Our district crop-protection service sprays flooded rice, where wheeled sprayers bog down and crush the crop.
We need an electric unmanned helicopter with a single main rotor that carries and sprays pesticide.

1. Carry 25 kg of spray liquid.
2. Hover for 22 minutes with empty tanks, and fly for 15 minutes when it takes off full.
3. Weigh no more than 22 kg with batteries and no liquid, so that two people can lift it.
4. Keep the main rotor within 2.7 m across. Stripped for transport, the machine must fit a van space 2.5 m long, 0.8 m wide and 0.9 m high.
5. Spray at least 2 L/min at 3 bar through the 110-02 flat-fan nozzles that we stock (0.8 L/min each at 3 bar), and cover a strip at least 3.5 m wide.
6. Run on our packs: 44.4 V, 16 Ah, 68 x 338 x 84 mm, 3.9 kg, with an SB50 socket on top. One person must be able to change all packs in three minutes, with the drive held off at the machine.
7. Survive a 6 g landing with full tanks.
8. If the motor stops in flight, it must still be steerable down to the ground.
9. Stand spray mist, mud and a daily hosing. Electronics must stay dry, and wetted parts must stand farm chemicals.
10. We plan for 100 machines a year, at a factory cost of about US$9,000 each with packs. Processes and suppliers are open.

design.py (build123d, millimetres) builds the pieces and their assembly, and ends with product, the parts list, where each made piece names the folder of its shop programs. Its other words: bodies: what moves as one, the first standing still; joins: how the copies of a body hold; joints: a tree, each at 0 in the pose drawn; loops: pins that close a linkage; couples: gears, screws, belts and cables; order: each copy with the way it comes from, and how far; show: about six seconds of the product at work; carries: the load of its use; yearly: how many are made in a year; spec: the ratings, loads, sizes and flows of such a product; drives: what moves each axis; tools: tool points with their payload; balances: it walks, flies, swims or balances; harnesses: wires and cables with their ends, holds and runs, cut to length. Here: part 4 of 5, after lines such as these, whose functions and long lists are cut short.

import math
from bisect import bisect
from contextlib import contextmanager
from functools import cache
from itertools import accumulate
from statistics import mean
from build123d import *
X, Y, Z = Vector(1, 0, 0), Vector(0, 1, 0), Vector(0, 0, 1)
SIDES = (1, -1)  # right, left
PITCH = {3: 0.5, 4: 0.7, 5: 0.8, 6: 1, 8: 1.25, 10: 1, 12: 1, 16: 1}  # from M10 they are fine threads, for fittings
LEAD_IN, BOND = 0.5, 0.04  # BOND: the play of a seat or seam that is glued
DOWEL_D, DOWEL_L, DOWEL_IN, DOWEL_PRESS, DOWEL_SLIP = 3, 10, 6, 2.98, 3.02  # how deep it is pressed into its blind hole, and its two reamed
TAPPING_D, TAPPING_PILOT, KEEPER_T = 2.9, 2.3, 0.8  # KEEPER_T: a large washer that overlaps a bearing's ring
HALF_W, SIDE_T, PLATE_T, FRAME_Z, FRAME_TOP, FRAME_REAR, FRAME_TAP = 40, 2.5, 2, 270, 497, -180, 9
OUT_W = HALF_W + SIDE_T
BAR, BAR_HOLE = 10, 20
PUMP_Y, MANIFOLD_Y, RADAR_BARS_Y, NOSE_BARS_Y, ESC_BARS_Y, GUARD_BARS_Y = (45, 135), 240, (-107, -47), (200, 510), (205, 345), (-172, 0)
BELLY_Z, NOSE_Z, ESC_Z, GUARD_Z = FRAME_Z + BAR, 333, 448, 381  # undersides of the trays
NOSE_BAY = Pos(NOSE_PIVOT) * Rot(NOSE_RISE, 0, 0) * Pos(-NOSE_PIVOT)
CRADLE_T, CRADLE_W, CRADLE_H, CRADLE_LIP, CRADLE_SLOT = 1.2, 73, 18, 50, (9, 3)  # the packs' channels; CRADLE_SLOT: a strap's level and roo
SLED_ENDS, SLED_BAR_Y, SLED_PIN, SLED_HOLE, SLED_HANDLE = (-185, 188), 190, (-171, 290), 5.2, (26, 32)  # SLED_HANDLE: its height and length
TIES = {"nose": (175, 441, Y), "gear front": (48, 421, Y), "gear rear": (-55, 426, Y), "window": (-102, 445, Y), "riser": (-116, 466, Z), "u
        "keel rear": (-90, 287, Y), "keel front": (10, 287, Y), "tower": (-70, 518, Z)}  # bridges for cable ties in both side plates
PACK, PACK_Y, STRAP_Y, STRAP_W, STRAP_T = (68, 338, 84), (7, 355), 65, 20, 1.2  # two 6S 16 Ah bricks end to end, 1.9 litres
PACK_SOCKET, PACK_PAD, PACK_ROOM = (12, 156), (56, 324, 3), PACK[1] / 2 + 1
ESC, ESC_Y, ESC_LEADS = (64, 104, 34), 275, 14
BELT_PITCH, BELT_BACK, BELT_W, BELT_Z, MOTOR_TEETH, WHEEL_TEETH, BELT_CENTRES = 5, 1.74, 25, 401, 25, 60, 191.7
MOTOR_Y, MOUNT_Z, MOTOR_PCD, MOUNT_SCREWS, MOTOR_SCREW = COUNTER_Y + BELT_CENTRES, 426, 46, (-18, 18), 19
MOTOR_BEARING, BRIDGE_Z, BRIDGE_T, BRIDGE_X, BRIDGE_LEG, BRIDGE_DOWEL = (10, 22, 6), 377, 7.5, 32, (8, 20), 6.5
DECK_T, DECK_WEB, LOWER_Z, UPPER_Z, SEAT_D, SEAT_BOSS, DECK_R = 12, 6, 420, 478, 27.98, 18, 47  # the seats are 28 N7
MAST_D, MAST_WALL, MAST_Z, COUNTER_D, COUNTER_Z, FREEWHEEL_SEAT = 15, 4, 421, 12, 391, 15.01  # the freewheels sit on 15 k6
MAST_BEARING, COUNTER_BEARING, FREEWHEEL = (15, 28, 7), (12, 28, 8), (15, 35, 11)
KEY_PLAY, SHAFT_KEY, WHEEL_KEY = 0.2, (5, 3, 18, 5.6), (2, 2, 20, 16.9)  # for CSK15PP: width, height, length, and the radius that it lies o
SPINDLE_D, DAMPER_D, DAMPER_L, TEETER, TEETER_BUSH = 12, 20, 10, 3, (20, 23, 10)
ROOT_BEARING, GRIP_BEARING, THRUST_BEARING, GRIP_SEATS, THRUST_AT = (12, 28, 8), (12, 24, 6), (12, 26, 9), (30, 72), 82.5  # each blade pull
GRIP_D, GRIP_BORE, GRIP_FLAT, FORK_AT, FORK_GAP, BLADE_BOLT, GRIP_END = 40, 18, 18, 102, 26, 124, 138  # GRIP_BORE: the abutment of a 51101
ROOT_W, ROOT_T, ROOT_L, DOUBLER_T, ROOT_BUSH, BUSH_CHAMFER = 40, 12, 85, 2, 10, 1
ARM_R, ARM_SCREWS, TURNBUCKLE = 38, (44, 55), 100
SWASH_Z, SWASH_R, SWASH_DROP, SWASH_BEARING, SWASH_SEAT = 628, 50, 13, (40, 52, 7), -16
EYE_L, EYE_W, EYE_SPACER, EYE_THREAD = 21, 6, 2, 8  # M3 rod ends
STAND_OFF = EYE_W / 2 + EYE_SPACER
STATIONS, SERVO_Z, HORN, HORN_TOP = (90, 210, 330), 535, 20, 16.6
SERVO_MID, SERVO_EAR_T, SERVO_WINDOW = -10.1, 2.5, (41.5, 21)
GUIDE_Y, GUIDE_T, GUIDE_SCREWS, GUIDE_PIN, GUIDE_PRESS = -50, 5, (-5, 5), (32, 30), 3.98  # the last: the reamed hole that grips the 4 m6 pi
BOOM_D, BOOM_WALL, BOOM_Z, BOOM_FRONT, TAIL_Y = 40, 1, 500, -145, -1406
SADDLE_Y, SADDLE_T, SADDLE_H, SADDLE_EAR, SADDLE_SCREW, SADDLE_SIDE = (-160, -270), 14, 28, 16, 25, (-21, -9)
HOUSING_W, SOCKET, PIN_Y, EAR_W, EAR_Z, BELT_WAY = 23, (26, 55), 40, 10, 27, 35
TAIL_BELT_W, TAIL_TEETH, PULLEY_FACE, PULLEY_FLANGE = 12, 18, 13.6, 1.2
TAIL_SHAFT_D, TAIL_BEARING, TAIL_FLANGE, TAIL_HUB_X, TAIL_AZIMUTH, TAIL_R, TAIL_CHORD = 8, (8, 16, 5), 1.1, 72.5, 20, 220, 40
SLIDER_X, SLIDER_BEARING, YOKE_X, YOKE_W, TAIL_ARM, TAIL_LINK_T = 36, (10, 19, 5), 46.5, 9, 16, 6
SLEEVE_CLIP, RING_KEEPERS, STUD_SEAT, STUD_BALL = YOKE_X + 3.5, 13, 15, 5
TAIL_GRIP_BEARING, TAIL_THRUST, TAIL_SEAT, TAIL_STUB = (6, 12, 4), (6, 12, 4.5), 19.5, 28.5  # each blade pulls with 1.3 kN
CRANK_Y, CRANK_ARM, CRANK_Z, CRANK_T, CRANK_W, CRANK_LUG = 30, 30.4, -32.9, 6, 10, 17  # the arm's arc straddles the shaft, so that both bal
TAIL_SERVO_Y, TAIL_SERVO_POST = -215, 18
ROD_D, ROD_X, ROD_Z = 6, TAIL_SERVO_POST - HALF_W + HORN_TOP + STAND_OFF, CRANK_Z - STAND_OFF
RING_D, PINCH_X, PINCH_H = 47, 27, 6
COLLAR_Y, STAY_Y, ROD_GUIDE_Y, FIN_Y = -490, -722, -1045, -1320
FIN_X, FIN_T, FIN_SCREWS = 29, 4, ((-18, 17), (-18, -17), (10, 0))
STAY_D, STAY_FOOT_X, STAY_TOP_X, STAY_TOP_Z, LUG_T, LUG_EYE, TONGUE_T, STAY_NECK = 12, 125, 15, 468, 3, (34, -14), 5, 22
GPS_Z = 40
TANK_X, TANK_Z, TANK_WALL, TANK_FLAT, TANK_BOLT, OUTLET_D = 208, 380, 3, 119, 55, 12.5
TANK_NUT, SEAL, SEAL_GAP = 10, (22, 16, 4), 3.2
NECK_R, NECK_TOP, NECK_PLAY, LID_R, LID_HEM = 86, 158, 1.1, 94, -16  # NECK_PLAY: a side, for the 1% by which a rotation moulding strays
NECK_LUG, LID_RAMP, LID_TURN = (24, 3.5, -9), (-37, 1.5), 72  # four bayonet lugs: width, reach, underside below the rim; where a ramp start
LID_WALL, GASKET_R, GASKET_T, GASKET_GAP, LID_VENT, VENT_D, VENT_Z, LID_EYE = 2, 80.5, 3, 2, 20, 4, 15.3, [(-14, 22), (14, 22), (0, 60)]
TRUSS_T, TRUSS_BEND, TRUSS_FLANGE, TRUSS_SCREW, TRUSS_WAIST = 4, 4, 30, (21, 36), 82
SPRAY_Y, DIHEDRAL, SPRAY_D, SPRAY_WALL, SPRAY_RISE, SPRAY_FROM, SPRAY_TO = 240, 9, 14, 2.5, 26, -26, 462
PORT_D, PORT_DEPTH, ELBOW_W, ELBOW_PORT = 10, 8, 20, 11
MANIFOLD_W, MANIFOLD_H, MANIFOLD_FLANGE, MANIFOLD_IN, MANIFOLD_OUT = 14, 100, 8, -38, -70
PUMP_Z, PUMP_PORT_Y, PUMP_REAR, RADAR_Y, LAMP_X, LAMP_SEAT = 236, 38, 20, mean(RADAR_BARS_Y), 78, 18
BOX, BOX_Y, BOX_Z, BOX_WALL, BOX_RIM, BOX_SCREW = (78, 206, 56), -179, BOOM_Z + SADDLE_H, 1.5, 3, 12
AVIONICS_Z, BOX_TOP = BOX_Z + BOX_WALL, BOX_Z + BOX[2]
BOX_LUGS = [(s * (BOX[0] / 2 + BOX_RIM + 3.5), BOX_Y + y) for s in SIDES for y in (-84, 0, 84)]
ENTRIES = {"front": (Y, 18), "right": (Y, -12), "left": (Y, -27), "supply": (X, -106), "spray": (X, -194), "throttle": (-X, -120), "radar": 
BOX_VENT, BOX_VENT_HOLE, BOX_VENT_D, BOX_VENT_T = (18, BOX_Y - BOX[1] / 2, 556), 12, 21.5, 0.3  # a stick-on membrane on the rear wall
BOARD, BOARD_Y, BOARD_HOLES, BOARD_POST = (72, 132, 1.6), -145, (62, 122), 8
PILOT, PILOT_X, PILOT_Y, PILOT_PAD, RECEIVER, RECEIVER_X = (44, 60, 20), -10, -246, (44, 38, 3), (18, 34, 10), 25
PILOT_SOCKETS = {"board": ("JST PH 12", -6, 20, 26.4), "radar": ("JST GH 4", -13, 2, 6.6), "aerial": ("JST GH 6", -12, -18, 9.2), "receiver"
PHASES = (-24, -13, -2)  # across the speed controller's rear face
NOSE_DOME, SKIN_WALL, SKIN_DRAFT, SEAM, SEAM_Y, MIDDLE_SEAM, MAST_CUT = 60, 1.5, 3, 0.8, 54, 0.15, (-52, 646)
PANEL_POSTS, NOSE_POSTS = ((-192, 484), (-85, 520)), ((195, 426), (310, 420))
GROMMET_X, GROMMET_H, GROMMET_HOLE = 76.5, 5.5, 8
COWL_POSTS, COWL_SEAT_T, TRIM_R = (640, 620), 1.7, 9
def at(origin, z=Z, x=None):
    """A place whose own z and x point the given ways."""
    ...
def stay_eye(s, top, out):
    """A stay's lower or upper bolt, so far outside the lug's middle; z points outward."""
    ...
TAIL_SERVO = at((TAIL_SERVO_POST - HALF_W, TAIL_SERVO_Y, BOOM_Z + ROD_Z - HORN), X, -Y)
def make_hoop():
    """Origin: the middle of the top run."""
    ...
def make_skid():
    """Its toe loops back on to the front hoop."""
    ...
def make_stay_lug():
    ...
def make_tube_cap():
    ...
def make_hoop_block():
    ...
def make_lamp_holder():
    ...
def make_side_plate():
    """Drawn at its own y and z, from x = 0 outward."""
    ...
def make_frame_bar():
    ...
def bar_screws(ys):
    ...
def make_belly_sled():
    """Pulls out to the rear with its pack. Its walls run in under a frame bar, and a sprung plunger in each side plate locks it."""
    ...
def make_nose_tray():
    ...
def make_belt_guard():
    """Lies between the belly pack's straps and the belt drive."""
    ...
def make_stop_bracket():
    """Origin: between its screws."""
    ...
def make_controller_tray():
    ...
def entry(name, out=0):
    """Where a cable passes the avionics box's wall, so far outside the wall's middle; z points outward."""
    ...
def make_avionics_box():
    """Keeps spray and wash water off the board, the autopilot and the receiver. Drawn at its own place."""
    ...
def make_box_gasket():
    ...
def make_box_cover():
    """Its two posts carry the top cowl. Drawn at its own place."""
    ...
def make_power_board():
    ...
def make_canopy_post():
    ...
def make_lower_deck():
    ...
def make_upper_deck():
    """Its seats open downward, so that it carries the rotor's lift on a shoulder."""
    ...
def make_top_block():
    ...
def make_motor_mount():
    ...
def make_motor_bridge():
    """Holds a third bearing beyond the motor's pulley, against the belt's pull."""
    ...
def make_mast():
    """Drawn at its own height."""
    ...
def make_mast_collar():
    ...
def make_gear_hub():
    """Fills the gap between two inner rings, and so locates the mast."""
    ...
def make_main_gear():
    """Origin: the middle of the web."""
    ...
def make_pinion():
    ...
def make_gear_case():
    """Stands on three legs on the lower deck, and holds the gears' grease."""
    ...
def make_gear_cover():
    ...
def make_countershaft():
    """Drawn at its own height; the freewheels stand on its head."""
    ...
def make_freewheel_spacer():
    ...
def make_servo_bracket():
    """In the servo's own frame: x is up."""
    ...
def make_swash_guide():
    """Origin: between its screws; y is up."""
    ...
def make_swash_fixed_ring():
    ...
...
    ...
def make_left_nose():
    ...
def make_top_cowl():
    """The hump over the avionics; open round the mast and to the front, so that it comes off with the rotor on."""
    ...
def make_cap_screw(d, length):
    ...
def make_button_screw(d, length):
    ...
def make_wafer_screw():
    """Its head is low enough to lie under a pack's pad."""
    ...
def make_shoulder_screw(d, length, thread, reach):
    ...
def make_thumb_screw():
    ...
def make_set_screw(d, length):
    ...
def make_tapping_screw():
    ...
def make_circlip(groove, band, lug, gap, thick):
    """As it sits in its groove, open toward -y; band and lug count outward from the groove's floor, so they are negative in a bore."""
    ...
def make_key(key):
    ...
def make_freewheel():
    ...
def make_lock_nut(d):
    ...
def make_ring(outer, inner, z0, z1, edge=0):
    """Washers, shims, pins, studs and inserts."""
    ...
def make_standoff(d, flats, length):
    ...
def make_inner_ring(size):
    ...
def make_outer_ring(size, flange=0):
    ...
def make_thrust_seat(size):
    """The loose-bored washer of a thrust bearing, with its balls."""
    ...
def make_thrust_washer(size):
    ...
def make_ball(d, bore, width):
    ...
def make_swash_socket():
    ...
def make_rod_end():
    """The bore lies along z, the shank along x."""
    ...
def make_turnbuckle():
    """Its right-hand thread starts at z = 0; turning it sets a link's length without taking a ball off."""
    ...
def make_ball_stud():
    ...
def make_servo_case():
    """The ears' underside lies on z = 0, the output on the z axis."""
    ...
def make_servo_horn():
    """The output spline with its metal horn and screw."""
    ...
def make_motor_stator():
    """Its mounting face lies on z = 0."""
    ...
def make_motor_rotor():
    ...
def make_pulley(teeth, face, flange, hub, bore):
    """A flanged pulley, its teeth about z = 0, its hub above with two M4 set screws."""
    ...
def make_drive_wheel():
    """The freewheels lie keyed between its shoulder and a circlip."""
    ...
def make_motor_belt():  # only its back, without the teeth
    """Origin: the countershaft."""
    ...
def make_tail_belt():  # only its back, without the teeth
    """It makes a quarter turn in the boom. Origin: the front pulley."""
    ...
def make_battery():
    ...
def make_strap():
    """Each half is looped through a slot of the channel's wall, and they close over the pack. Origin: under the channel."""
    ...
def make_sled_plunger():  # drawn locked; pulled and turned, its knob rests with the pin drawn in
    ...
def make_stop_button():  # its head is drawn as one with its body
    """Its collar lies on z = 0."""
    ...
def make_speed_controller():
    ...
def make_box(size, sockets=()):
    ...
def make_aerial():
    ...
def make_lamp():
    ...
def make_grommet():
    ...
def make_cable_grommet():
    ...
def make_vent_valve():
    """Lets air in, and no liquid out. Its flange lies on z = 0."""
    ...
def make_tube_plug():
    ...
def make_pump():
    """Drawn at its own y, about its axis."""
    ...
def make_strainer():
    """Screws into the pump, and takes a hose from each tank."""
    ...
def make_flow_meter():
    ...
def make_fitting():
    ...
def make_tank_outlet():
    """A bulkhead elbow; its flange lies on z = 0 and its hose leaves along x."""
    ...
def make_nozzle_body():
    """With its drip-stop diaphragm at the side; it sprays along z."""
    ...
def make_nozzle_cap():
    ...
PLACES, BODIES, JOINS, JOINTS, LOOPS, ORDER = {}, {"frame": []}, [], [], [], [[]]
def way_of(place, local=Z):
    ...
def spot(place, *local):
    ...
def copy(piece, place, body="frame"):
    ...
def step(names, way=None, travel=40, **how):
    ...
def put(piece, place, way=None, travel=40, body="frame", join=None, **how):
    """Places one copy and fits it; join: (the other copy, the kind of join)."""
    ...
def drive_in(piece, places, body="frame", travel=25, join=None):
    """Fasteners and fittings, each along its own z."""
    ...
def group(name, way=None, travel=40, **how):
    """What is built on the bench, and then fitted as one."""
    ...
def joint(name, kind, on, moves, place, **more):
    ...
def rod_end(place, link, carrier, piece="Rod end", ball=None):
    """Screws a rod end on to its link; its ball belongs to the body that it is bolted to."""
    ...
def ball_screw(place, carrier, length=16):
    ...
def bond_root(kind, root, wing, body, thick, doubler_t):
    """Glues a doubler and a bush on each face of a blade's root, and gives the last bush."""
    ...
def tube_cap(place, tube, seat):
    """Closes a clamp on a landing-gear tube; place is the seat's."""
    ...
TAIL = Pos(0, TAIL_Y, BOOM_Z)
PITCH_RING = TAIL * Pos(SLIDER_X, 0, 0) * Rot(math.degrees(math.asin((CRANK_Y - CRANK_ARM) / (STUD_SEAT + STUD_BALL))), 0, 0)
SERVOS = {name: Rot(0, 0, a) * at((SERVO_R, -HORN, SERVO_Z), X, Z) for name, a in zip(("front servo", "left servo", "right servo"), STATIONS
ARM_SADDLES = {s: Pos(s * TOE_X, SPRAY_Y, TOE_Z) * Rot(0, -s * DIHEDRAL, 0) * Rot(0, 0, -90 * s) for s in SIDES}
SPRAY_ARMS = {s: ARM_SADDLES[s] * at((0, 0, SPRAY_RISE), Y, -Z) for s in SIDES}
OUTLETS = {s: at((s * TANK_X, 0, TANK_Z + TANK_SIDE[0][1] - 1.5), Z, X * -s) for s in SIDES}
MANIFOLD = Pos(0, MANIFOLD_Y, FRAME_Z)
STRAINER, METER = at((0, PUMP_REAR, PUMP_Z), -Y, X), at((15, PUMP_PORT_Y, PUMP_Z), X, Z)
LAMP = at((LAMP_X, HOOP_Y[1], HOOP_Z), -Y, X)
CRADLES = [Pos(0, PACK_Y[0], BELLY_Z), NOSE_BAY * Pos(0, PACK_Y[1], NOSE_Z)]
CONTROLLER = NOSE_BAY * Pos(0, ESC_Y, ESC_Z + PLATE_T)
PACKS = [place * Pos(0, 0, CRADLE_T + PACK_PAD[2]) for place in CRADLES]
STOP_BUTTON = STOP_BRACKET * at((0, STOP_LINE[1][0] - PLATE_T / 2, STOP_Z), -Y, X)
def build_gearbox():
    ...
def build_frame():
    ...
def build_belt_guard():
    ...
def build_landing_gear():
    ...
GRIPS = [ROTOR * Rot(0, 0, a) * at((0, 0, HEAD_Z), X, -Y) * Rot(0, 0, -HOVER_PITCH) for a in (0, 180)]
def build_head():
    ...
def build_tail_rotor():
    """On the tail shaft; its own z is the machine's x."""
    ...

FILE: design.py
def build_tail():
    with group("boom", Z, 40):
        boom = put("Tail boom", TAIL * at((0, SOCKET[0], 0), Y, X))
        for piece, y in (("Fairing collar", COLLAR_Y - 10 - SEAM), ("Stay clamp", STAY_Y), ("Rod guide", ROD_GUIDE_Y), ("Fin clamp", FIN_Y)):
            put(piece, Pos(0, y, BOOM_Z), -Y, y - TAIL_Y + 10, join=(boom, "clamp"))
            drive_in("Screw M3x18", [Pos(PINCH_X, y, BOOM_Z + PINCH_H)], travel=20)
            drive_in("Lock nut M3", [at((PINCH_X, y, BOOM_Z - PINCH_H), -Z, Y)], travel=8)
        drive_in("Insert M4", [stay_eye(s, True, LUG_T / 2) for s in SIDES], join=("Stay clamp-1", "press"))  # inserts are knurled, and melted in
        drive_in("Insert M4", [at((-FIN_X, FIN_Y + y, BOOM_Z + z), -X) for y, z in FIN_SCREWS], join=("Fin clamp-1", "press"))
        put("Tail housing", TAIL, -Y, 35, join=(boom, "clamp"))
        drive_in("Screw M4x20", [TAIL * at((EAR_W, SOCKET[1] - 8, EAR_Z), X)])
        drive_in("Button screw M3x6", [TAIL * at((HOUSING_W, PIN_Y, 0), X)])
    for k, y in enumerate(SADDLE_Y, 1):  # the boom slides in these clamps to tighten the tail belt
        put("Boom cap", Pos(0, y, BOOM_Z), Z, 30, join=(boom, "clamp"))
        JOINS.append([f"Boom saddle-{k}", boom, "clamp"])
        drive_in("Screw M4x25", [Pos(s * SADDLE_SCREW, y, BOOM_Z + SADDLE_EAR) for s in SIDES], travel=27)
    build_tail_rotor()

    crank = TAIL * Pos(SLIDER_X, CRANK_Y, 0)
    front, rear = TAIL_SERVO * Pos(0, -HORN, HORN_TOP + STAND_OFF), TAIL * at((ROD_X, CRANK_Y, ROD_Z), -Z, Y)
    put("Bellcrank", crank, Y, 30, "bellcrank")
    drive_in("Shoulder screw 4x6", [crank * Pos(0, 0, CRANK_LUG + 6)])
    drive_in("Shoulder screw 4x16", [crank * at((0, 0, -CRANK_LUG - 16), -Z)])
    drive_in("Ball stud", [PITCH_RING * at((0, 0, s * STUD_SEAT), Z * s) for s in SIDES], "pitch ring", 16)  # through the fork's eyes
    buckle = rear * at((EYE_L - EYE_THREAD + TURNBUCKLE, 0, 0), -X)  # it trims the tail, once the boom is set for the belt
    put("Pushrod", buckle * at((0, 0, EYE_THREAD), -Z), -Y, 900, "pushrod")
    drive_in("Link stud", [front * at((EYE_L - EYE_THREAD, 0, 0), -X)], "pushrod", 9)
    rod_end(front, "pushrod", "tail servo")
    with group("tail turnbuckle", -Y, 12):
        put("Turnbuckle", buckle, body="pushrod")
        put("Lock nut", buckle * Pos(0, 0, EYE_THREAD), Y, 12, "pushrod")
        put("Left-hand nut", rear * at((EYE_L, 0, 0), X), -Y, 12, "pushrod")
        rod_end(rear, "pushrod", "bellcrank", "Left-hand rod end")
    for end, carrier in ((front, "tail servo"), (rear, "bellcrank")):
        put("Ball spacer", end * Pos(0, 0, -STAND_OFF), way_of(end, Y), 10, carrier)
        ball_screw(end, carrier, 12)
    joint("bellcrank", "hinge", "frame", "bellcrank", crank)
    joint("pushrod", "ball", "tail servo", "pushrod", front)
    LOOPS.append({"type": "ball", "between": ["pushrod", "bellcrank"], "at": spot(rear), "axis": way_of(rear)})
    # The pitch ring's lower ball slides in a round bore of the bellcrank
    LOOPS.append({"type": "slot", "between": ["bellcrank", "pitch ring"], "at": spot(PITCH_RING, 0, 0, -STUD_SEAT - STUD_BALL), "axis": [0, 1, 0], "along": [0, 0, 1]})

    for s in SIDES:
        low, high = (stay_eye(s, top, (LUG_T + TONGUE_T) / 2) for top in (False, True))
        along, out = (high.position - low.position).normalized(), way_of(low)
        with group("right stay" if s > 0 else "left stay", out, 20):
            tube = put("Stay", at(low.position + along * STAY_NECK, along))
            for eye, way in ((low, along), (high, -along)):
                put("Stay end", at(eye.position, way, out), -way, 20, join=(tube, "glue"))
        drive_in("Screw M4x16", [low * Pos(0, 0, TONGUE_T / 2)])
        drive_in("Lock nut M4", [stay_eye(s, False, -LUG_T / 2) * Rot(180, 0, 0)], travel=10)
        drive_in("Screw M4x12", [high * Pos(0, 0, TONGUE_T / 2)])
    put("Fin", Pos(-FIN_X, FIN_Y, BOOM_Z), -X, 10)
    drive_in("Button screw M4x10", [at((-FIN_X - FIN_T, FIN_Y + y, BOOM_Z + z), -X) for y, z in FIN_SCREWS])
    put("Satellite aerial", Pos(0, STAY_Y, BOOM_Z + GPS_Z), Z, 10, join=("Stay clamp-1", "glue"))  # mounting tape


def build_avionics():
    box = put("Avionics box", Pos(), Z, 30)
    drive_in("Button screw M4x8", [Pos(s * BOX_SCREW, y, AVIONICS_Z) for s in SIDES for y in SADDLE_Y], travel=65)
    drive_in("Cable grommet", [entry(name) for name in ENTRIES], travel=6)
    drive_in("Box vent", [at(BOX_VENT, -Y)], travel=6, join=(box, "glue"))
    put("Power board", Pos(0, BOARD_Y, AVIONICS_Z + BOARD_POST), Z, 60)
    drive_in("Tapping screw", [Pos(0, BOARD_Y, AVIONICS_Z + BOARD_POST + BOARD[2]) * p for p in GridLocations(*BOARD_HOLES, 2, 2).locations], travel=60)
    pad = put("Damping pad", Pos(PILOT_X, PILOT_Y, AVIONICS_Z), Z, 60, join=(box, "glue"))
    put("Autopilot", Pos(PILOT_X, PILOT_Y, AVIONICS_Z + PILOT_PAD[2]), Z, 60, join=(pad, "glue"))
    put("Receiver", Pos(RECEIVER_X, PILOT_Y, AVIONICS_Z), Z, 60, join=(box, "glue"))  # mounting tape


def nozzle(place):
    step([copy("Nozzle body", place), copy("Nozzle cap", place)], way_of(place), 12)

def build_spray_gear():
    radar = put("Radar", at((0, RADAR_Y, FRAME_Z), -Z, X), -Z, 20)
    JOINS.extend([radar, f"Frame bar-{k}", "glue"] for k, bar in enumerate(PLACES["Frame bar"], 1) if bar.position.Y in RADAR_BARS_Y)  # mounting tape
    put("Pump", Pos(0, 0, PUMP_Z), -Z, 20)
    drive_in("Screw M4x12", [at((x, y, FRAME_Z - 4), -Z) for x, y in bar_screws(PUMP_Y)], travel=14)
    drive_in("Strainer", [STRAINER], travel=10)
    drive_in("Flow meter", [METER], travel=10)
    put("Manifold", MANIFOLD, -Z, 20)
    drive_in("Screw M4x16", [MANIFOLD * at((s * BAR_HOLE, 0, -MANIFOLD_FLANGE), -Z) for s in SIDES], travel=18)
    drive_in("Hose fitting", [MANIFOLD * at((s * MANIFOLD_W, 0, z), X * s) for s, z in ((1, MANIFOLD_OUT), (-1, MANIFOLD_OUT), (1, MANIFOLD_IN))], travel=10)
    nozzle(MANIFOLD * at((0, 0, -MANIFOLD_H), -Z, Y))
    for k, s in enumerate(SIDES, 1):
        saddle, arm = ARM_SADDLES[s], SPRAY_ARMS[s]
        tube_cap(saddle, f"Skid-{k}", put("Arm saddle", saddle, way_of(saddle), 20))
        tube = put("Spray arm", arm, way_of(arm), 50)
        drive_in("Set screw M4x5", [saddle * Pos(0, b * 9, SPRAY_RISE + SPRAY_D / 2 + 5) for b in SIDES], travel=8)
        drive_in("Hose fitting", [arm * at((0, 0, SPRAY_FROM), -Z)], travel=10)
        put("Nozzle elbow", arm * Pos(0, 0, SPRAY_TO), way_of(arm), 20, join=(tube, "glue"))
        nozzle(arm * at((ELBOW_W / 2 + 4, 0, SPRAY_TO + ELBOW_PORT), X, Y * s))
        place = Pos(s * TANK_X, 0, TANK_Z)
        bolts = [place * at((0, a * TANK_FLAT, b * TANK_BOLT), Y * a) for a in SIDES for b in SIDES]
        with group(f"tank {k}", X * s, 150):
            tank = put("Tank", place)
            put("Outlet seal", OUTLETS[s], -Z, 10)
            put("Tank outlet", OUTLETS[s], -Z, 20)
            drive_in("Outlet seal", [OUTLETS[s] * Pos(0, 0, 1.5 + TANK_WALL)])
            drive_in("Outlet nut", [OUTLETS[s] * Pos(0, 0, 3 + TANK_WALL)])
            drive_in("Sealing washer", [p * at((0, 0, -TANK_WALL), -Z) for p in bolts], travel=12)
            for p in bolts:  # through the filling neck
                put("Tank nut", p * Rot(180, 0, 0), path=[[-70 * v for v in way_of(p)], [0, 0, 240]])
        drive_in("Button screw M6x12", [p * Pos(0, 0, TRUSS_T) for p in bolts])
        rim, body = place * Pos(0, 0, NECK_TOP), f"lid {k}"
        with group(body, Z, 25, turn={"at": spot(rim), "axis": list(Z), "angle": 45}):
            lid = put("Tank lid", rim, body=body)
            gasket = put("Lid gasket", rim * Pos(0, 0, GASKET_GAP - GASKET_T), -Z, 25, body, (lid, "press"))
            drive_in("Vent valve", [rim * Pos(0, LID_VENT, VENT_Z)], body, 12, (lid, "snap"))
        joint(body, "hinge", "frame", body, rim * Pos(0, 0, NECK_LUG[2]), range=[0, LID_TURN], holds_by=[gasket, tank])


def strap_pack(k, channel, path):
    pad = put("Battery pad", CRADLES[k] * Pos(0, 0, CRADLE_T), join=(channel, "glue"), path=path)
    pack = put("Battery", PACKS[k], join=(pad, "rests"), path=path)
    for s in SIDES:
        strap = put("Battery strap", CRADLES[k] * Pos(0, s * STRAP_Y, 0), join=(pack, "tie"), in_place="wound")  # closed by hook and loop
        JOINS.append([strap, channel, "tie"])


def build_power():
    with group("belly pack", -Y, 390):
        strap_pack(0, put("Belly sled", CRADLES[0]), [[0, 0, 30]])
    drive_in("Sled plunger", [at((s * OUT_W, *SLED_PIN), X * s) for s in SIDES], travel=12)
    strap_pack(1, "Nose tray-1", [way_of(NOSE_BAY, Z * 14), way_of(NOSE_BAY, Y * 350)])
    drive_in("Controller tray", [NOSE_BAY * Pos(0, 0, ESC_Z)])
    drive_in("Speed controller", [CONTROLLER])
    drive_in("Screw M4x12", [NOSE_BAY * Pos(x, y, ESC_Z + PLATE_T + 2) for x, y in bar_screws(ESC_BARS_Y)])


def grommets(s, posts):
    for y, z in posts:
        put("Grommet", at((s * GROMMET_X, y, z), X * s), X * s, 8)


def build_canopy():
    with group("box cover", Z, 20):
        cover = put("Box cover", Pos())
        put("Box gasket", Pos(0, 0, BOX_TOP + GASKET_GAP - GASKET_T), -Z, 10, join=(cover, "glue"))
        drive_in("Insert M4", COWL_SEATS, join=(cover, "press"))
    drive_in("Tapping screw", [Pos(x, y, BOX_TOP + GASKET_GAP + BOX_WALL) for x, y in BOX_LUGS], travel=12)
    for s, side in zip(SIDES, ("Right", "Left")):
        with group(f"{side.lower()} panel", path=[[4 * s, 0, 0], [20 * s, 0, 30], [0, 0, 60], [80 * s, 0, 0]]):
            put(f"{side} panel", Pos())
            grommets(s, PANEL_POSTS)
        drive_in("Thumb screw", [at((s * (GROMMET_X + GROMMET_H), y, z), X * s) for y, z in PANEL_POSTS], travel=13)
    with group("nose", Y, 420):
        right = put("Right nose", Pos())
        put("Left nose", Pos(), -X, 20, join=(right, "glue"))
        for s in SIDES:
            grommets(s, NOSE_POSTS)
    drive_in("Thumb screw", [at((s * (GROMMET_X + GROMMET_H), y, z), X * s) for s in SIDES for y, z in NOSE_POSTS], travel=13)
    put("Top cowl", Pos(), path=[[0, 0, 50], [0, -130, 0]])
    drive_in("Button screw M4x8", [seat * Pos(0, 0, COWL_SEAT_T) for seat in COWL_SEATS])


def build_blades():
    for k, grip in enumerate(GRIPS, 1):
        root, body = grip * Pos(0, 0, BLADE_BOLT), f"blade {k}"
        with group(body, way_of(grip), 50):
            wing = put("Main blade", root, body=body)
            put("Blade spar", root, way_of(root, Y), 25, body, (wing, "glue"))  # its epoxy also fills the groove flush
            bush = bond_root("Root", root, wing, body, ROOT_T, DOUBLER_T)
        drive_in("Screw M6x45", [root * at((0, -GRIP_FLAT, 0), -Y)], f"grip {k}", 50)
        drive_in("Lock nut M6", [root * at((0, GRIP_FLAT, 0), Y)], f"grip {k}", 15)
        joint(f"blade fold {k}", "hinge", f"grip {k}", body, root * at((0, 0, 0), -Y), range=[-95, 95], holds_by=[bush, f"Blade grip-{k}"])


for build in (build_gearbox, build_frame, build_landing_gear, build_head, build_tail, build_belt_guard, build_avionics, build_power, build_spray_gear, build_canopy, build_blades):
    build()


# ---------------------------------------------------------------- wiring and hoses
# 44.4 V   two packs in parallel, each fused, 150 A in a loaded hover and 250 A at most -> SB50 plugs -> main switch -> speed controller -> three phases -> motor
#          from each pack, ahead of the main switch, a 10 A fused output -> Supply -> J1 and J11 of the power board, joined by diodes; each converter has its own fuse
# 7.4 V    5 A each: left servo (U1, J8), right servo (U2, J7), front servo (U3, J6), tail servo (U5, J9); a servo takes 1.7 A at its rated torque, and 5 A stalled
# 7 V      0.4 A, through diodes from U4 and, should that fail, from U5: autopilot (J5), and 3.3 V (U7) for the flow meter's input
# 12 V     5 A, U6: pump (3 A, switched by Q2, J2), lamp (Q1, J3) and flow meter (J4), through Spray
# 5 V      from the autopilot: receiver, radar and satellite aerial
# Stopping: the red button at the frame's rear opens the main switch through its own pair of wires, and stays in until it is twisted; packs are changed with it pressed.
#           Throttle hold or a lost radio link cuts the motor through J10. Both leave the servos live; pulling both SB50 plugs isolates all.

HARNESSES = []
SERVO_WIRES = (("AWG22 silicone orange", 0.01), ("AWG20 silicone red", 1.7), ("AWG20 silicone brown", 1.7))


def harness(name, ends, holds, runs, wires=(), cover=None, **more):
    runs = [{"via": run, "cover": cover} if cover else run for run in runs]
    HARNESSES.append({"name": name, "after": "@lid 2", "ends": ends, "holds": holds, "runs": runs, "wires": list(wires), **more})


def end(on, by, point, out, row=None, **more):
    return {"on": on, "by": by, "at": list(point), "out": list(out), **({"row": list(row)} if row is not None else {}), **more}


def header(number):
    return {"board": "Power board-1", "ref": f"J{number}", "keyed": "numbered sleeve", "fitted_in_place": True}


def pilot_socket(name):
    plug, x, y, _ = PILOT_SOCKETS[name]
    return end("Autopilot-1", plug, (PILOT_X + x, PILOT_Y + y, AVIONICS_Z + PILOT_PAD[2] + PILOT[2]), Z, X, fitted_in_place=True)


def controller_end(by, x, y, out, row, **more):
    return end("Speed controller-1", by, spot(CONTROLLER, x, y, ESC_LEADS), way_of(CONTROLLER, out), way_of(CONTROLLER, row), **more)


def plate_ties(s, d, *names):
    """Ties for a bundle d across, outside a side plate."""
    return {name: {"tie": f"Side plate-{SIDES.index(s) + 1}", "at": [s * (OUT_W + d / 2), *TIES[name][:2]], "along": list(TIES[name][2])} for name in names}


def gland(name):
    """A bundle is sealed into its grommet in the avionics box with silicone."""
    return {"gland": {"by": "glue", "on": f"Cable grommet-{list(ENTRIES).index(name) + 1}", "at": spot(entry(name)), "along": way_of(entry(name))}}


def boom_tie(y, angle):
    return {"tie": "Tail boom-1", "at": spot(Pos(0, y, BOOM_Z) * Rot(0, -angle, 0), 0, 0, BOOM_D / 2 + 2), "along": list(Y)}


def straight(a, b, nets, kinds):
    """Wires from pin to like pin."""
    return [[net, f"{a}.{pin}", f"{b}.{pin}", *kind] for pin, (net, kind) in enumerate(zip(nets, kinds), 1)]


def signals(size, *colours):
    return [(f"{size} {colour}", 0.4 if colour in ("red", "black") else 0.01) for colour in colours]


def hose(name, length, *ends, through=()):
    """ends: the fitting's copy, and the place of its mouth."""
    mouths = {key: end(on, "fitting", spot(place), way_of(place)) for key, (on, place) in zip("ab", ends)}
    harness(name, mouths, {}, [["a", length, *through, "b"]], cables=[{"kind": "white PU hose", "d": 8, "from": "a", "to": "b"}])


def wire_power():
    rear, front = -ESC[1] / 2, ESC[1] / 2
    for k, (name, face, out, length) in enumerate((("Belly pack lead", rear, -Y, 118), ("Nose pack lead", front, Y, 225))):
        ends = {"pack": end(f"Battery-{k + 1}", "SB50", spot(PACKS[k], *PACK_SOCKET, PACK[2]), way_of(PACKS[k]), X, amps=120), "esc": controller_end("lead", 18, face, out, X, pitch=9)}
        harness(name, ends, {}, [["pack", length, "esc"]], straight("pack", "esc", ("VBAT", "GND"), (("16 mm2 silicone red", 95), ("16 mm2 silicone black", 95))))
    ends = {"motor": end("Motor stator-1", "lead", (PHASES[1] + 3, MOTOR_Y + 31.5, MOUNT_Z + DECK_T + 6), Y, X, pitch=9),
            "esc": controller_end("bullet", PHASES[1], rear, -Y, X, pitch=PHASES[1] - PHASES[0], amps=200, mm2=25)}  # 8 mm bullets
    harness("Motor leads", ends, {}, [["motor", 65, "esc"]], straight("motor", "esc", "UVW", [(f"25 mm2 silicone {colour}", 130) for colour in ("red", "yellow", "blue")]))
    ties = ("nose", "gear front", "gear rear", "riser")
    trunk = ["esc", 80, "nose", 131, "gear front", 106, "gear rear", 83, "riser"]
    flanks = {s: controller_end("lead", s * ESC[0] / 2, rear + 14, X * s, Y) for s in SIDES}
    feeds = [[net, f"esc.{2 * k + pin}", f"{plug}.{pin}", f"AWG20 silicone {colour}", 3]
             for k, plug in enumerate("ab") for pin, net, colour in ((1, "GND", "black"), (2, f"VBAT{k + 1}", "red"))]
    harness("Supply", {"esc": flanks[1], "a": header(1), "b": header(11)}, plate_ties(1, 5.5, *ties) | gland("supply"),
            [{"via": [*trunk, 125, [58, -110, 550], "gland"], "cover": "braid"}, ["gland", 40, "a"], ["gland", 33, "b"]], feeds)
    ends = {"esc": flanks[-1], "board": header(10), "stop": end("Stop button-1", "solder", spot(STOP_BUTTON, 0, 1.4, -32), Z, X, pitch=8, after="Panel nut M16-1")}
    harness("Throttle and stop lead", ends, plate_ties(-1, 4.5, *ties, "window") | gland("throttle"), [[*trunk, 125, [-58, -118, 550], "gland", 90, "board"], ["gear rear", 55, "window", 100, [-45, -120, 445], [-34, -142, 445], "stop"]],
            [*straight("esc", "board", ("THROTTLE", "GND"), signals("AWG24", "white", "brown")), ["STOP", "esc.3", "stop.1", "AWG24 yellow", 0.01], ["STOP_RETURN", "esc.4", "stop.2", "AWG24 blue", 0.01]], "braid")


def wire_servos():
    deck = {"by": "tape", "on": "Upper deck-1", "at": [-40, 0, UPPER_Z + DECK_T + 2.4], "along": list(Y)}
    ways = {"front": (6, plate_ties(1, 4.5, "tower"), [115, [54, -6, 503], [52, -52, 497], "tower", 85, [36, -56, 560]]),
            "left": (8, {"deck": deck} | plate_ties(-1, 4.5, "tower"), [75, [-38, 38, 502], "deck", 90, [-47, -52, 495], "tower", 75, [-38, -58, 558]]),
            "right": (7, {}, [95, [-19, -54, 520], [-17, -58, 552]])}
    for k, (name, place) in enumerate(SERVOS.items(), 1):
        number, holds, via = ways[side := name.split()[0]]
        ends = {"servo": end(f"Servo case-{k}", "lead", spot(place, -24, 10, -22), way_of(place, Y), Z), "board": header(number)}
        nets = (side.upper(), f"+7V4_{side.upper()}", "GND")
        harness(f"{name.capitalize()} lead", ends, holds | gland(side), [{"via": ["servo", *via, "gland"], "cover": "braid"}, ["gland", 40, "board"]],
                straight("servo", "board", nets, SERVO_WIRES), after="Receiver-1")


def wire_spray_gear():
    ends = {"pump plug": header(2), "lamp plug": header(3), "meter plug": header(4), "lamp": end("Status lamp-1", "lead", spot(LAMP, 0, 16, LAMP_SEAT + 4), Z, X),
            "meter": end("Flow meter-1", "lead", spot(METER, 14, 0, 28), Z, Y), "pump": end("Pump-1", "lead", (23, 105, PUMP_Z), X, Y)}
    holds = gland("spray") | plate_ties(1, 6, "upper", "middle", "lower", "keel rear", "keel front")
    runs = [["pump plug", 36, "gland"], ["lamp plug", 50, "gland"], ["meter plug", 60, "gland"],
            {"via": ["gland", 135, [58, -180, 550], "upper", 106, [48, -160, 425], "middle", 56, "lower", 88, "keel rear", 102, "keel front"], "cover": "braid"},
            ["lower", 80, [56, -148, 297], [78, -160, 300], "lamp"], ["keel front", 57, "meter"], ["keel front", 135, [50, 85, 270], "pump"]]
    harness("Spray", ends, holds, runs, [*straight("pump plug", "pump", ("PUMP_LOW", "+12V"), (("AWG20 silicone black", 3), ("AWG20 silicone red", 3))),
                                         *straight("lamp plug", "lamp", ("LAMP_LOW", "+12V"), signals("AWG26", "black", "red")),
                                         *straight("meter plug", "meter", ("FLOW", "METER", "GND"), signals("AWG26", "yellow", "red", "black"))])
    mouth = lambda piece, k: (f"{piece}-{k}", PLACES[piece][k - 1] * Pos(0, 0, 20))
    hose("Pressure hose", 275, ("Flow meter-1", METER * Pos(0, 0, 46)), mouth("Hose fitting", 3), through=([108, 85, 222], [92, 195, 218]))
    for k, (s, side) in enumerate(zip(SIDES, ("Right", "Left")), 1):
        hose(f"{side} tank hose", 174, (f"Tank outlet-{k}", OUTLETS[s] * at((24, 0, -28), X)), ("Strainer-1", STRAINER * at((25 * s, 0, 40), X * s)))
        hose(f"{side} arm hose", 195, mouth("Hose fitting", k), mouth("Hose fitting", k + 3))


def wire_avionics():
    nets = ("PILOT", "GND", "TAIL", "THROTTLE", "LEFT", "RIGHT", "FRONT", "VOLTS", "PULSES", "LAMP", "PUMP", "GND")
    harness("Autopilot lead", {"board": header(5), "pilot": pilot_socket("board")}, {}, [["board", 58, [-14, -215, 572], "pilot"]],
            straight("board", "pilot", nets, signals("AWG26", "red", "black", *["white"] * 9, "black")))
    ends = {"receiver": end("Receiver-1", "lead", (RECEIVER_X, PILOT_Y - 10, AVIONICS_Z + RECEIVER[2]), Z, X), "pilot": pilot_socket("receiver")}
    harness("Receiver lead", ends, {}, [["receiver", 48, "pilot"]], straight("pilot", "receiver", ("+5V", "SBUS", "GND"), signals("AWG28", "red", "white", "black")), "twisted")
    ends = {"aerial": end("Satellite aerial-1", "lead", (0, STAY_Y + 30, BOOM_Z + GPS_Z + 4.5), Y, X), "pilot": pilot_socket("aerial")}
    holds = {f"boom {k}": boom_tie(y, angle) for k, (y, angle) in enumerate(((-630, 30), (-535, 145), (-465, 145), (-345, 30)), 1)}
    harness("Aerial lead", ends, holds | gland("aerial"), [["aerial", 73, "boom 1", 110, [-23, -582, BOOM_Z], "boom 2", 73, [-15.5, -500, 478], "boom 3", 133, [-23, -405, BOOM_Z], "boom 4", 95, "gland", 35, "pilot"]],
            straight("pilot", "aerial", ("+5V", "GPS_TX", "GPS_RX", "SCL", "SDA", "GND"), signals("AWG28", "red", "white", "green", "yellow", "blue", "black")), "braid")
    ends = {"radar": end("Radar-1", "lead", (-22, RADAR_Y + 36, FRAME_Z - 6), -Z, Y), "pilot": pilot_socket("radar"),
            "servo": end("Servo case-4", "lead", spot(TAIL_SERVO, SERVO_MID - 20.2, 0, -24), Y, Z), "board": header(9)}
    runs = [["radar", 90, [-46, -55, 254], "keel rear", 88, "lower", 56, "middle", 106, [-48, -158, 425], "upper", 140, [-58, -185, 550], "gland", 70, "pilot"], ["servo", 55, "upper"], ["gland", 42, "board"]]
    harness("Radar and tail servo", ends, plate_ties(-1, 5, "keel rear", "lower", "middle", "upper") | gland("radar"), runs,
            [*straight("pilot", "radar", ("+5V", "RADAR_TX", "RADAR_RX", "GND"), signals("AWG28", "red", "white", "green", "black")),
             *straight("servo", "board", ("TAIL", "+7V4_TAIL", "GND"), SERVO_WIRES)], "twisted")


for build in (wire_power, wire_servos, wire_spray_gear, wire_avionics):
    build()


def placed(piece, shape):
    return [place * shape for place in PLACES[piece]]


def made(folder, material, finish):
    return {"folder": folder, "material": material, "finish": finish}


def bought(name, finish, grams, *threads, **more):
    return {"bought": name, "finish": finish, "grams": grams, **({"threads": list(threads)} if threads else {}), **more}


def thread(d, start, way, length, male=False):
    return {"male": male, "d": d, "pitch": PITCH[d], "from": list(start), "to": list(start + way * length)}


def stub(d):
    """The male thread of a fitting."""
    return thread(d, Vector(), -Z, 7, True)


AL6061, AL7075, CRMO, ACETAL, BLACK = "aluminium 6061-T6", "aluminium 7075-T6", "alloy steel 42CrMo4", "acetal (POM)", "black anodised aluminium"
GEAR_STEEL, HARD_STAINLESS, AL5052 = "case-hardening steel 16MnCr5", "stainless steel 420", "aluminium 5052-H32"
MOTOR = "brushless outrunner motor 5465, 380 KV, 44.4 V 8.5 kW, shaft 10 x 60"
SERVO = "hobby servo standard 65 g, digital, waterproof, 7.4 V, 3.2 N m, with metal horn"
ROD_END, LEFT_ROD_END = "metal ball link (rod end) M3, bore 3, 21 long", "metal ball link (rod end) M3 left-hand, bore 3, 21 long"
NOZZLE = "flat-fan spray nozzle 110-02 with drip-stop valve and bayonet cap, M10x1 with O-ring, 0.8 L/min at 3 bar"

if __name__ == "__main__":
    assembly = Compound(children=[
        *placed("Hoop", make_hoop()),  # Hoop
        *placed("Skid", make_skid()),  # Skid
        *placed("Stay lug", make_stay_lug()),  # Stay lug
        *placed("Tube cap", make_tube_cap()),  # Tube cap
        *placed("Hoop block", make_hoop_block()),  # Hoop block
        *placed("Lamp holder", make_lamp_holder()),  # Lamp holder
        *placed("Side plate", make_side_plate()),  # Side plate
        *placed("Frame bar", make_frame_bar()),  # Frame bar
        *placed("Belly sled", make_belly_sled()),  # Belly sled
        *placed("Nose tray", make_nose_tray()),  # Nose tray
        *placed("Belt guard", make_belt_guard()),  # Belt guard
        *placed("Stop bracket", make_stop_bracket()),  # Stop bracket
        *placed("Controller tray", make_controller_tray()),  # Controller tray
        *placed("Avionics box", make_avionics_box()),  # Avionics box
        *placed("Box gasket", make_box_gasket()),  # Box gasket
        *placed("Box cover", make_box_cover()),  # Box cover
        *placed("Power board", make_power_board()),  # Power board
        *placed("Canopy post", make_canopy_post()),  # Canopy post
        *placed("Lower deck", make_lower_deck()),  # Lower deck
        *placed("Upper deck", make_upper_deck()),  # Upper deck
        *placed("Top block", make_top_block()),  # Top block
        *placed("Motor mount", make_motor_mount()),  # Motor mount
        *placed("Motor bridge", make_motor_bridge()),  # Motor bridge
        *placed("Mast", make_mast()),  # Mast
        *placed("Mast collar", make_mast_collar()),  # Mast collar
        *placed("Gear hub", make_gear_hub()),  # Gear hub
        *placed("Main gear", make_main_gear()),  # Main gear
        *placed("Pinion", make_pinion()),  # Pinion
        *placed("Gear case", make_gear_case()),  # Gear case
        *placed("Gear cover", make_gear_cover()),  # Gear cover
        *placed("Countershaft", make_countershaft()),  # Countershaft
        *placed("Freewheel spacer", make_freewheel_spacer()),  # Freewheel spacer
        *placed("Servo bracket", make_servo_bracket()),  # Servo bracket
        *placed("Swash guide", make_swash_guide()),  # Swash guide
        *placed("Swash fixed ring", make_swash_fixed_ring()),  # Swash fixed ring
        *placed("Swash turning ring", make_swash_turning_ring()),  # Swash turning ring
        *placed("Ball spacer", make_ball_spacer()),  # Ball spacer
        *placed("Head block", make_head_block()),  # Head block
        *placed("Trunnion", make_trunnion()),  # Trunnion
        *placed("Damper", make_damper()),  # Damper
        *placed("Spindle", make_spindle()),  # Spindle
        *placed("Grip spacer", make_grip_spacer()),  # Grip spacer
        *placed("Blade grip", make_blade_grip()),  # Blade grip
        *placed("Pitch arm", make_pitch_arm()),  # Pitch arm
        *placed("Driver arm", make_driver_arm()),  # Driver arm
        *placed("Driver link", make_driver_link()),  # Driver link
        *placed("Main blade", make_main_blade()),  # Main blade
        *placed("Blade spar", make_blade_spar()),  # Blade spar
        *placed("Root bush", make_root_bush()),  # Root bush
        *placed("Root doubler", make_root_doubler()),  # Root doubler
        *placed("Tail boom", make_tail_boom()),  # Tail boom
        *placed("Boom saddle", make_boom_saddle()),  # Boom saddle
        *placed("Boom cap", make_boom_cap()),  # Boom cap
        *placed("Stay clamp", make_stay_clamp()),  # Stay clamp
        *placed("Rod guide", make_rod_guide()),  # Rod guide
        *placed("Fairing collar", make_fairing_collar()),  # Fairing collar
        *placed("Fin clamp", make_fin_clamp()),  # Fin clamp
        *placed("Fin", make_fin()),  # Fin
        *placed("Stay", make_stay()),  # Stay
        *placed("Stay end", make_stay_end()),  # Stay end
        *placed("Pushrod", make_pushrod()),  # Pushrod
        *placed("Tail housing", make_tail_housing()),  # Tail housing
        *placed("Tail shaft", make_tail_shaft()),  # Tail shaft
        *placed("Tail hub", make_tail_hub()),  # Tail hub
        *placed("Tail grip", make_tail_grip()),  # Tail grip
        *placed("Tail blade", make_tail_blade()),  # Tail blade
        *placed("Tail bush", make_tail_bush()),  # Tail bush
        *placed("Tail doubler", make_tail_doubler()),  # Tail doubler
        *placed("Tail weight", make_tail_weight()),  # Tail weight
        *placed("Pitch sleeve", make_pitch_sleeve()),  # Pitch sleeve
        *placed("Pitch yoke", make_pitch_yoke()),  # Pitch yoke
        *placed("Pitch ring", make_pitch_ring()),  # Pitch ring
        *placed("Tail link", make_tail_link()),  # Tail link
        *placed("Bellcrank", make_bellcrank()),  # Bellcrank
        *placed("Tank", make_tank()),  # Tank
        *placed("Tank nut", make_tank_nut()),  # Tank nut
        *placed("Tank lid", make_tank_lid()),  # Tank lid
        *placed("Lid gasket", make_lid_gasket()),  # Lid gasket
        *placed("Tank bracket", make_tank_bracket()),  # Tank bracket
        *placed("Tank brace", make_tank_brace()),  # Tank brace
        *placed("Arm saddle", make_arm_saddle()),  # Arm saddle
        *placed("Spray arm", make_spray_arm()),  # Spray arm
        *placed("Nozzle elbow", make_nozzle_elbow()),  # Nozzle elbow
        *placed("Manifold", make_manifold()),  # Manifold
        *placed("Right panel", make_right_panel()),  # Right panel
        *placed("Left panel", make_left_panel()),  # Left panel
        *placed("Right nose", make_right_nose()),  # Right nose
        *placed("Left nose", make_left_nose()),  # Left nose
        *placed("Top cowl", make_top_cowl()),  # Top cowl
        *placed("Motor stator", make_motor_stator()),  # Motor stator
        *placed("Motor rotor", make_motor_rotor()),  # Motor rotor
        *placed("Motor pulley", make_pulley(MOTOR_TEETH, BELT_W + 2, 1.5, 23, 10 + BOND)),  # Motor pulley
        *placed("Drive wheel", make_drive_wheel()),  # Drive wheel
        *placed("Motor belt", make_motor_belt()),  # Motor belt
        *placed("Freewheel", make_freewheel()),  # Freewheel
        *placed("Shaft key", make_key(SHAFT_KEY)),  # Shaft key
        *placed("Wheel key", make_key(WHEEL_KEY)),  # Wheel key
        *placed("Wheel circlip", make_circlip(37, -3.4, -5.4, 6.8, 1.5)),  # Wheel circlip
        *placed("Sleeve circlip", make_circlip(9.6, 1.8, 3.3, 2.4, 1)),  # Sleeve circlip
        *placed("Tail pulley", make_pulley(TAIL_TEETH, PULLEY_FACE, PULLEY_FLANGE, 18, 8)),  # Tail pulley
        *placed("Tail belt", make_tail_belt()),  # Tail belt
        *placed("Mast bearing inner", make_inner_ring(MAST_BEARING)),  # Mast bearing inner
        *placed("Mast bearing outer", make_outer_ring(MAST_BEARING)),  # Mast bearing outer
        *placed("Countershaft bearing inner", make_inner_ring(COUNTER_BEARING)),  # Countershaft bearing inner
        *placed("Countershaft bearing outer", make_outer_ring(COUNTER_BEARING)),  # Countershaft bearing outer
        *placed("Motor bearing inner", make_inner_ring(MOTOR_BEARING)),  # Motor bearing inner
        *placed("Motor bearing outer", make_outer_ring(MOTOR_BEARING)),  # Motor bearing outer
        *placed("Root bearing inner", make_inner_ring(ROOT_BEARING)),  # Root bearing inner
        *placed("Root bearing outer", make_outer_ring(ROOT_BEARING)),  # Root bearing outer
        *placed("Grip bearing inner", make_inner_ring(GRIP_BEARING)),  # Grip bearing inner
        *placed("Grip bearing outer", make_outer_ring(GRIP_BEARING)),  # Grip bearing outer
        *placed("Slider bearing inner", make_inner_ring(SLIDER_BEARING)),  # Slider bearing inner
        *placed("Slider bearing outer", make_outer_ring(SLIDER_BEARING)),  # Slider bearing outer
        *placed("Tail grip bearing inner", make_inner_ring(TAIL_GRIP_BEARING)),  # Tail grip bearing inner
        *placed("Tail grip bearing outer", make_outer_ring(TAIL_GRIP_BEARING)),  # Tail grip bearing outer
        *placed("Tail bearing inner", make_inner_ring(TAIL_BEARING)),  # Tail bearing inner
        *placed("Tail bearing outer", make_outer_ring(TAIL_BEARING, TAIL_FLANGE)),  # Tail bearing outer
        *placed("Swash bearing inner", make_inner_ring(SWASH_BEARING)),  # Swash bearing inner
        *placed("Swash bearing outer", make_outer_ring(SWASH_BEARING)),  # Swash bearing outer
        *placed("Swash ball inner", make_ball(25, MAST_D + 0.06, 16)),  # Swash ball inner
        *placed("Swash ball outer", make_swash_socket()),  # Swash ball outer
        *placed("Thrust bearing seat", make_thrust_seat(THRUST_BEARING)),  # Thrust bearing seat
        *placed("Thrust bearing washer", make_thrust_washer(THRUST_BEARING)),  # Thrust bearing washer
        *placed("Tail thrust seat", make_thrust_seat(TAIL_THRUST)),  # Tail thrust seat
        *placed("Tail thrust washer", make_thrust_washer(TAIL_THRUST)),  # Tail thrust washer
        *placed("Tail shim", make_ring(11.8, 9, -0.5, 0)),  # Tail shim
        *placed("Teeter bush", make_ring(TEETER_BUSH[1], TEETER_BUSH[0], -TEETER_BUSH[2], 0)),  # Teeter bush
        *placed("Rod end", make_rod_end()),  # Rod end
        *placed("Rod end ball", make_ball(7.94, 3.05, EYE_W)),  # Rod end ball
        *placed("Left-hand rod end", make_rod_end()),  # Left-hand rod end
        *placed("Left-hand rod end ball", make_ball(7.94, 3.05, EYE_W)),  # Left-hand rod end ball
        *placed("Left-hand nut", make_standoff(3, 5.5, 1.5)),  # Left-hand nut
        *placed("Turnbuckle", make_turnbuckle()),  # Turnbuckle
        *placed("Ball stud", make_ball_stud()),  # Ball stud
        *placed("Link rod", make_ring(3, 0, -54, 0)),  # Link rod
        *placed("Lock nut", make_standoff(3, 5.5, 1.5)),  # Lock nut
        *placed("Link stud", make_set_screw(3, 2 * EYE_THREAD)),  # Link stud
        *placed("Guide pin", make_ring(4, 0, 0, GUIDE_PIN[1])),  # Guide pin
        *placed("Dowel", make_ring(DOWEL_D, 0, 0, DOWEL_L, 0.3)),  # Dowel
        *placed("Spring pin", make_ring(4, 2.4, -11, 11)),  # Spring pin
        *placed("Servo case", make_servo_case()),  # Servo case

        *placed("Servo horn", make_servo_horn()),  # Servo horn
        *placed("Battery", make_battery()),  # Battery
        *placed("Battery pad", make_box(PACK_PAD)),  # Battery pad
        *placed("Battery strap", make_strap()),  # Battery strap
        *placed("Sled plunger", make_sled_plunger()),  # Sled plunger
        *placed("Stop button", make_stop_button()),  # Stop button
        *placed("Panel nut M16", make_ring(20, 16, 0, 4)),  # Panel nut M16
        *placed("Speed controller", make_speed_controller()),  # Speed controller
        *placed("Autopilot", make_box(PILOT, PILOT_SOCKETS.values())),  # Autopilot
        *placed("Damping pad", make_box(PILOT_PAD)),  # Damping pad
        *placed("Receiver", make_box(RECEIVER)),  # Receiver
        *placed("Satellite aerial", make_aerial()),  # Satellite aerial
        *placed("Radar", make_box((63, 92, 6))),  # Radar
        *placed("Status lamp", make_lamp()),  # Status lamp
        *placed("Pump", make_pump()),  # Pump
        *placed("Strainer", make_strainer()),  # Strainer
        *placed("Flow meter", make_flow_meter()),  # Flow meter
        *placed("Hose fitting", make_fitting()),  # Hose fitting
        *placed("Tank outlet", make_tank_outlet()),  # Tank outlet
        *placed("Outlet nut", make_standoff(12, 18, 6)),  # Outlet nut
        *placed("Outlet seal", make_ring(24, 12.1, -0.25, 1.75)),  # Outlet seal
        *placed("Sealing washer", make_ring(*SEAL[:2], (SEAL_GAP - SEAL[2]) / 2, (SEAL_GAP + SEAL[2]) / 2)),  # Sealing washer
        *placed("Vent valve", make_vent_valve()),  # Vent valve
        *placed("Nozzle body", make_nozzle_body()),  # Nozzle body
        *placed("Nozzle cap", make_nozzle_cap()),  # Nozzle cap
        *placed("Tube plug", make_tube_plug()),  # Tube plug
        *placed("Grommet", make_grommet()),  # Grommet
        *placed("Cable grommet", make_cable_grommet()),  # Cable grommet
        *placed("Box vent", make_ring(BOX_VENT_D, 0, 0, BOX_VENT_T)),  # Box vent
        *placed("Thumb screw", make_thumb_screw()),  # Thumb screw
        *placed("Wafer screw", make_wafer_screw()),  # Wafer screw
        *placed("Servo standoff", make_standoff(3, 5.5, TAIL_SERVO_POST)),  # Servo standoff
        *placed("Shoulder screw 4x6", make_shoulder_screw(4, 6, 3, 7)),  # Shoulder screw 4x6
        *placed("Shoulder screw 4x12", make_shoulder_screw(4, 12, 3, 7)),  # Shoulder screw 4x12
        *placed("Shoulder screw 4x16", make_shoulder_screw(4, 16, 3, 7)),  # Shoulder screw 4x16
        *placed("Insert M4", make_ring(5, 4, -6, 0)),  # Insert M4
        *placed("Washer M4", make_ring(9, 4.3, 0, 0.8)),  # Washer M4
        *placed("Large washer M3", make_ring(9, 3.2, 0, KEEPER_T)),  # Large washer M3
        *placed("Large washer M8", make_ring(24, 8.4, 0, 2)),  # Large washer M8
        *placed("Set screw M4x5", make_set_screw(4, 5)),  # Set screw M4x5
        *placed("Tapping screw", make_tapping_screw()),  # Tapping screw
        *placed("Screw M3x10", make_cap_screw(3, 10)),  # Screw M3x10
        *placed("Screw M3x12", make_cap_screw(3, 12)),  # Screw M3x12
        *placed("Screw M3x14", make_cap_screw(3, 14)),  # Screw M3x14
        *placed("Screw M3x16", make_cap_screw(3, 16)),  # Screw M3x16
        *placed("Screw M3x18", make_cap_screw(3, 18)),  # Screw M3x18
        *placed("Screw M3x25", make_cap_screw(3, 25)),  # Screw M3x25
        *placed("Screw M3x40", make_cap_screw(3, 40)),  # Screw M3x40
        *placed("Screw M4x8", make_cap_screw(4, 8)),  # Screw M4x8
        *placed("Screw M4x12", make_cap_screw(4, 12)),  # Screw M4x12
        *placed("Screw M4x16", make_cap_screw(4, 16)),  # Screw M4x16
        *placed("Screw M4x20", make_cap_screw(4, 20)),  # Screw M4x20
        *placed("Screw M4x25", make_cap_screw(4, 25)),  # Screw M4x25
        *placed("Screw M4x60", make_cap_screw(4, 60)),  # Screw M4x60
        *placed("Screw M5x35", make_cap_screw(5, 35)),  # Screw M5x35
        *placed("Screw M6x45", make_cap_screw(6, 45)),  # Screw M6x45
        *placed("Screw M8x16", make_cap_screw(8, 16)),  # Screw M8x16
        *placed("Button screw M3x6", make_button_screw(3, 6)),  # Button screw M3x6
        *placed("Button screw M4x8", make_button_screw(4, 8)),  # Button screw M4x8
        *placed("Button screw M4x10", make_button_screw(4, 10)),  # Button screw M4x10
        *placed("Button screw M4x14", make_button_screw(4, 14)),  # Button screw M4x14
        *placed("Button screw M6x12", make_button_screw(6, 12)),  # Button screw M6x12
        *placed("Lock nut M3", make_lock_nut(3)),  # Lock nut M3
        *placed("Lock nut M4", make_lock_nut(4)),  # Lock nut M4
        *placed("Lock nut M5", make_lock_nut(5)),  # Lock nut M5
        *placed("Lock nut M6", make_lock_nut(6)),  # Lock nut M6
    ])

product = {
    "name": "Crop-spraying unmanned helicopter",
    "yearly": 100,
    "pieces": {
        "Hoop": made("hoop", CRMO, "#d8d8d4 paint"),
        "Skid": made("skid", CRMO, "#d8d8d4 paint"),
        "Stay lug": made("stay_lug", CRMO, "#d8d8d4 paint"),
        "Tube cap": made("tube_cap", AL6061, BLACK),
        "Hoop block": made("hoop_block", AL6061, BLACK),
        "Lamp holder": made("lamp_holder", AL6061, BLACK),
        "Side plate": made("side_plate", AL7075, BLACK),
        "Frame bar": made("frame_bar", AL6061, "aluminium"),
        "Belly sled": made("belly_sled", AL5052, BLACK),
        "Nose tray": made("nose_tray", AL5052, BLACK),
        "Belt guard": made("belt_guard", AL5052, BLACK),
        "Stop bracket": made("stop_bracket", AL5052, BLACK),
        "Controller tray": made("controller_tray", AL6061, BLACK),
        "Avionics box": made("avionics_box", "PA12", "black plastic"),
        "Box gasket": made("box_gasket", "foam", "black rubber"),
        "Box cover": made("box_cover", "PA12", "black plastic"),
        "Power board": made("power_board", "FR4", "green plastic"),
        "Canopy post": made("canopy_post", AL6061, "aluminium"),
        "Lower deck": made("lower_deck", AL6061, "aluminium"),
        "Upper deck": made("upper_deck", AL6061, "aluminium"),
        "Top block": made("top_block", AL6061, "aluminium"),
        "Motor mount": made("motor_mount", AL6061, "aluminium"),
        "Motor bridge": made("motor_bridge", AL6061, "aluminium"),
        "Mast": made("mast", "hardened shaft steel", "chrome"),
        "Mast collar": made("mast_collar", AL6061, "aluminium"),
        "Gear hub": made("gear_hub", AL7075, "aluminium"),
        "Main gear": made("main_gear", GEAR_STEEL, "blackened steel"),
        "Pinion": made("pinion", GEAR_STEEL, "blackened steel"),
        "Gear case": made("gear_case", "PA12", "black plastic"),
        "Gear cover": made("gear_cover", "PA12", "black plastic"),
        "Countershaft": made("countershaft", CRMO, "blackened steel"),
        "Freewheel spacer": made("freewheel_spacer", AL6061, "aluminium"),
        "Servo bracket": made("servo_bracket", AL6061, "aluminium"),
        "Swash guide": made("swash_guide", ACETAL, "black plastic"),
        "Swash fixed ring": made("swash_fixed_ring", AL7075, "aluminium"),
        "Swash turning ring": made("swash_turning_ring", AL7075, BLACK),
        "Ball spacer": made("ball_spacer", "stainless steel 303", "stainless steel"),
        "Head block": made("head_block", AL7075, BLACK),
        "Trunnion": made("trunnion", HARD_STAINLESS, "stainless steel"),
        "Damper": made("damper", "rubber NBR", "black rubber"),
        "Spindle": made("spindle", "hardened shaft steel", "chrome"),
        "Grip spacer": made("grip_spacer", "stainless steel 303", "stainless steel"),
        "Blade grip": made("blade_grip", AL7075, BLACK),
        "Pitch arm": made("pitch_arm", AL7075, BLACK),
        "Driver arm": made("driver_arm", ACETAL, "black plastic"),
        "Driver link": made("driver_link", AL7075, BLACK),
        "Main blade": made("main_blade", "spruce", "light grey paint"),
        "Blade spar": made("blade_spar", "stainless steel 304", "stainless steel"),
        "Root bush": made("root_bush", AL7075, BLACK),
        "Root doubler": made("root_doubler", AL7075, BLACK),
        "Tail boom": made("tail_boom", AL6061, BLACK),
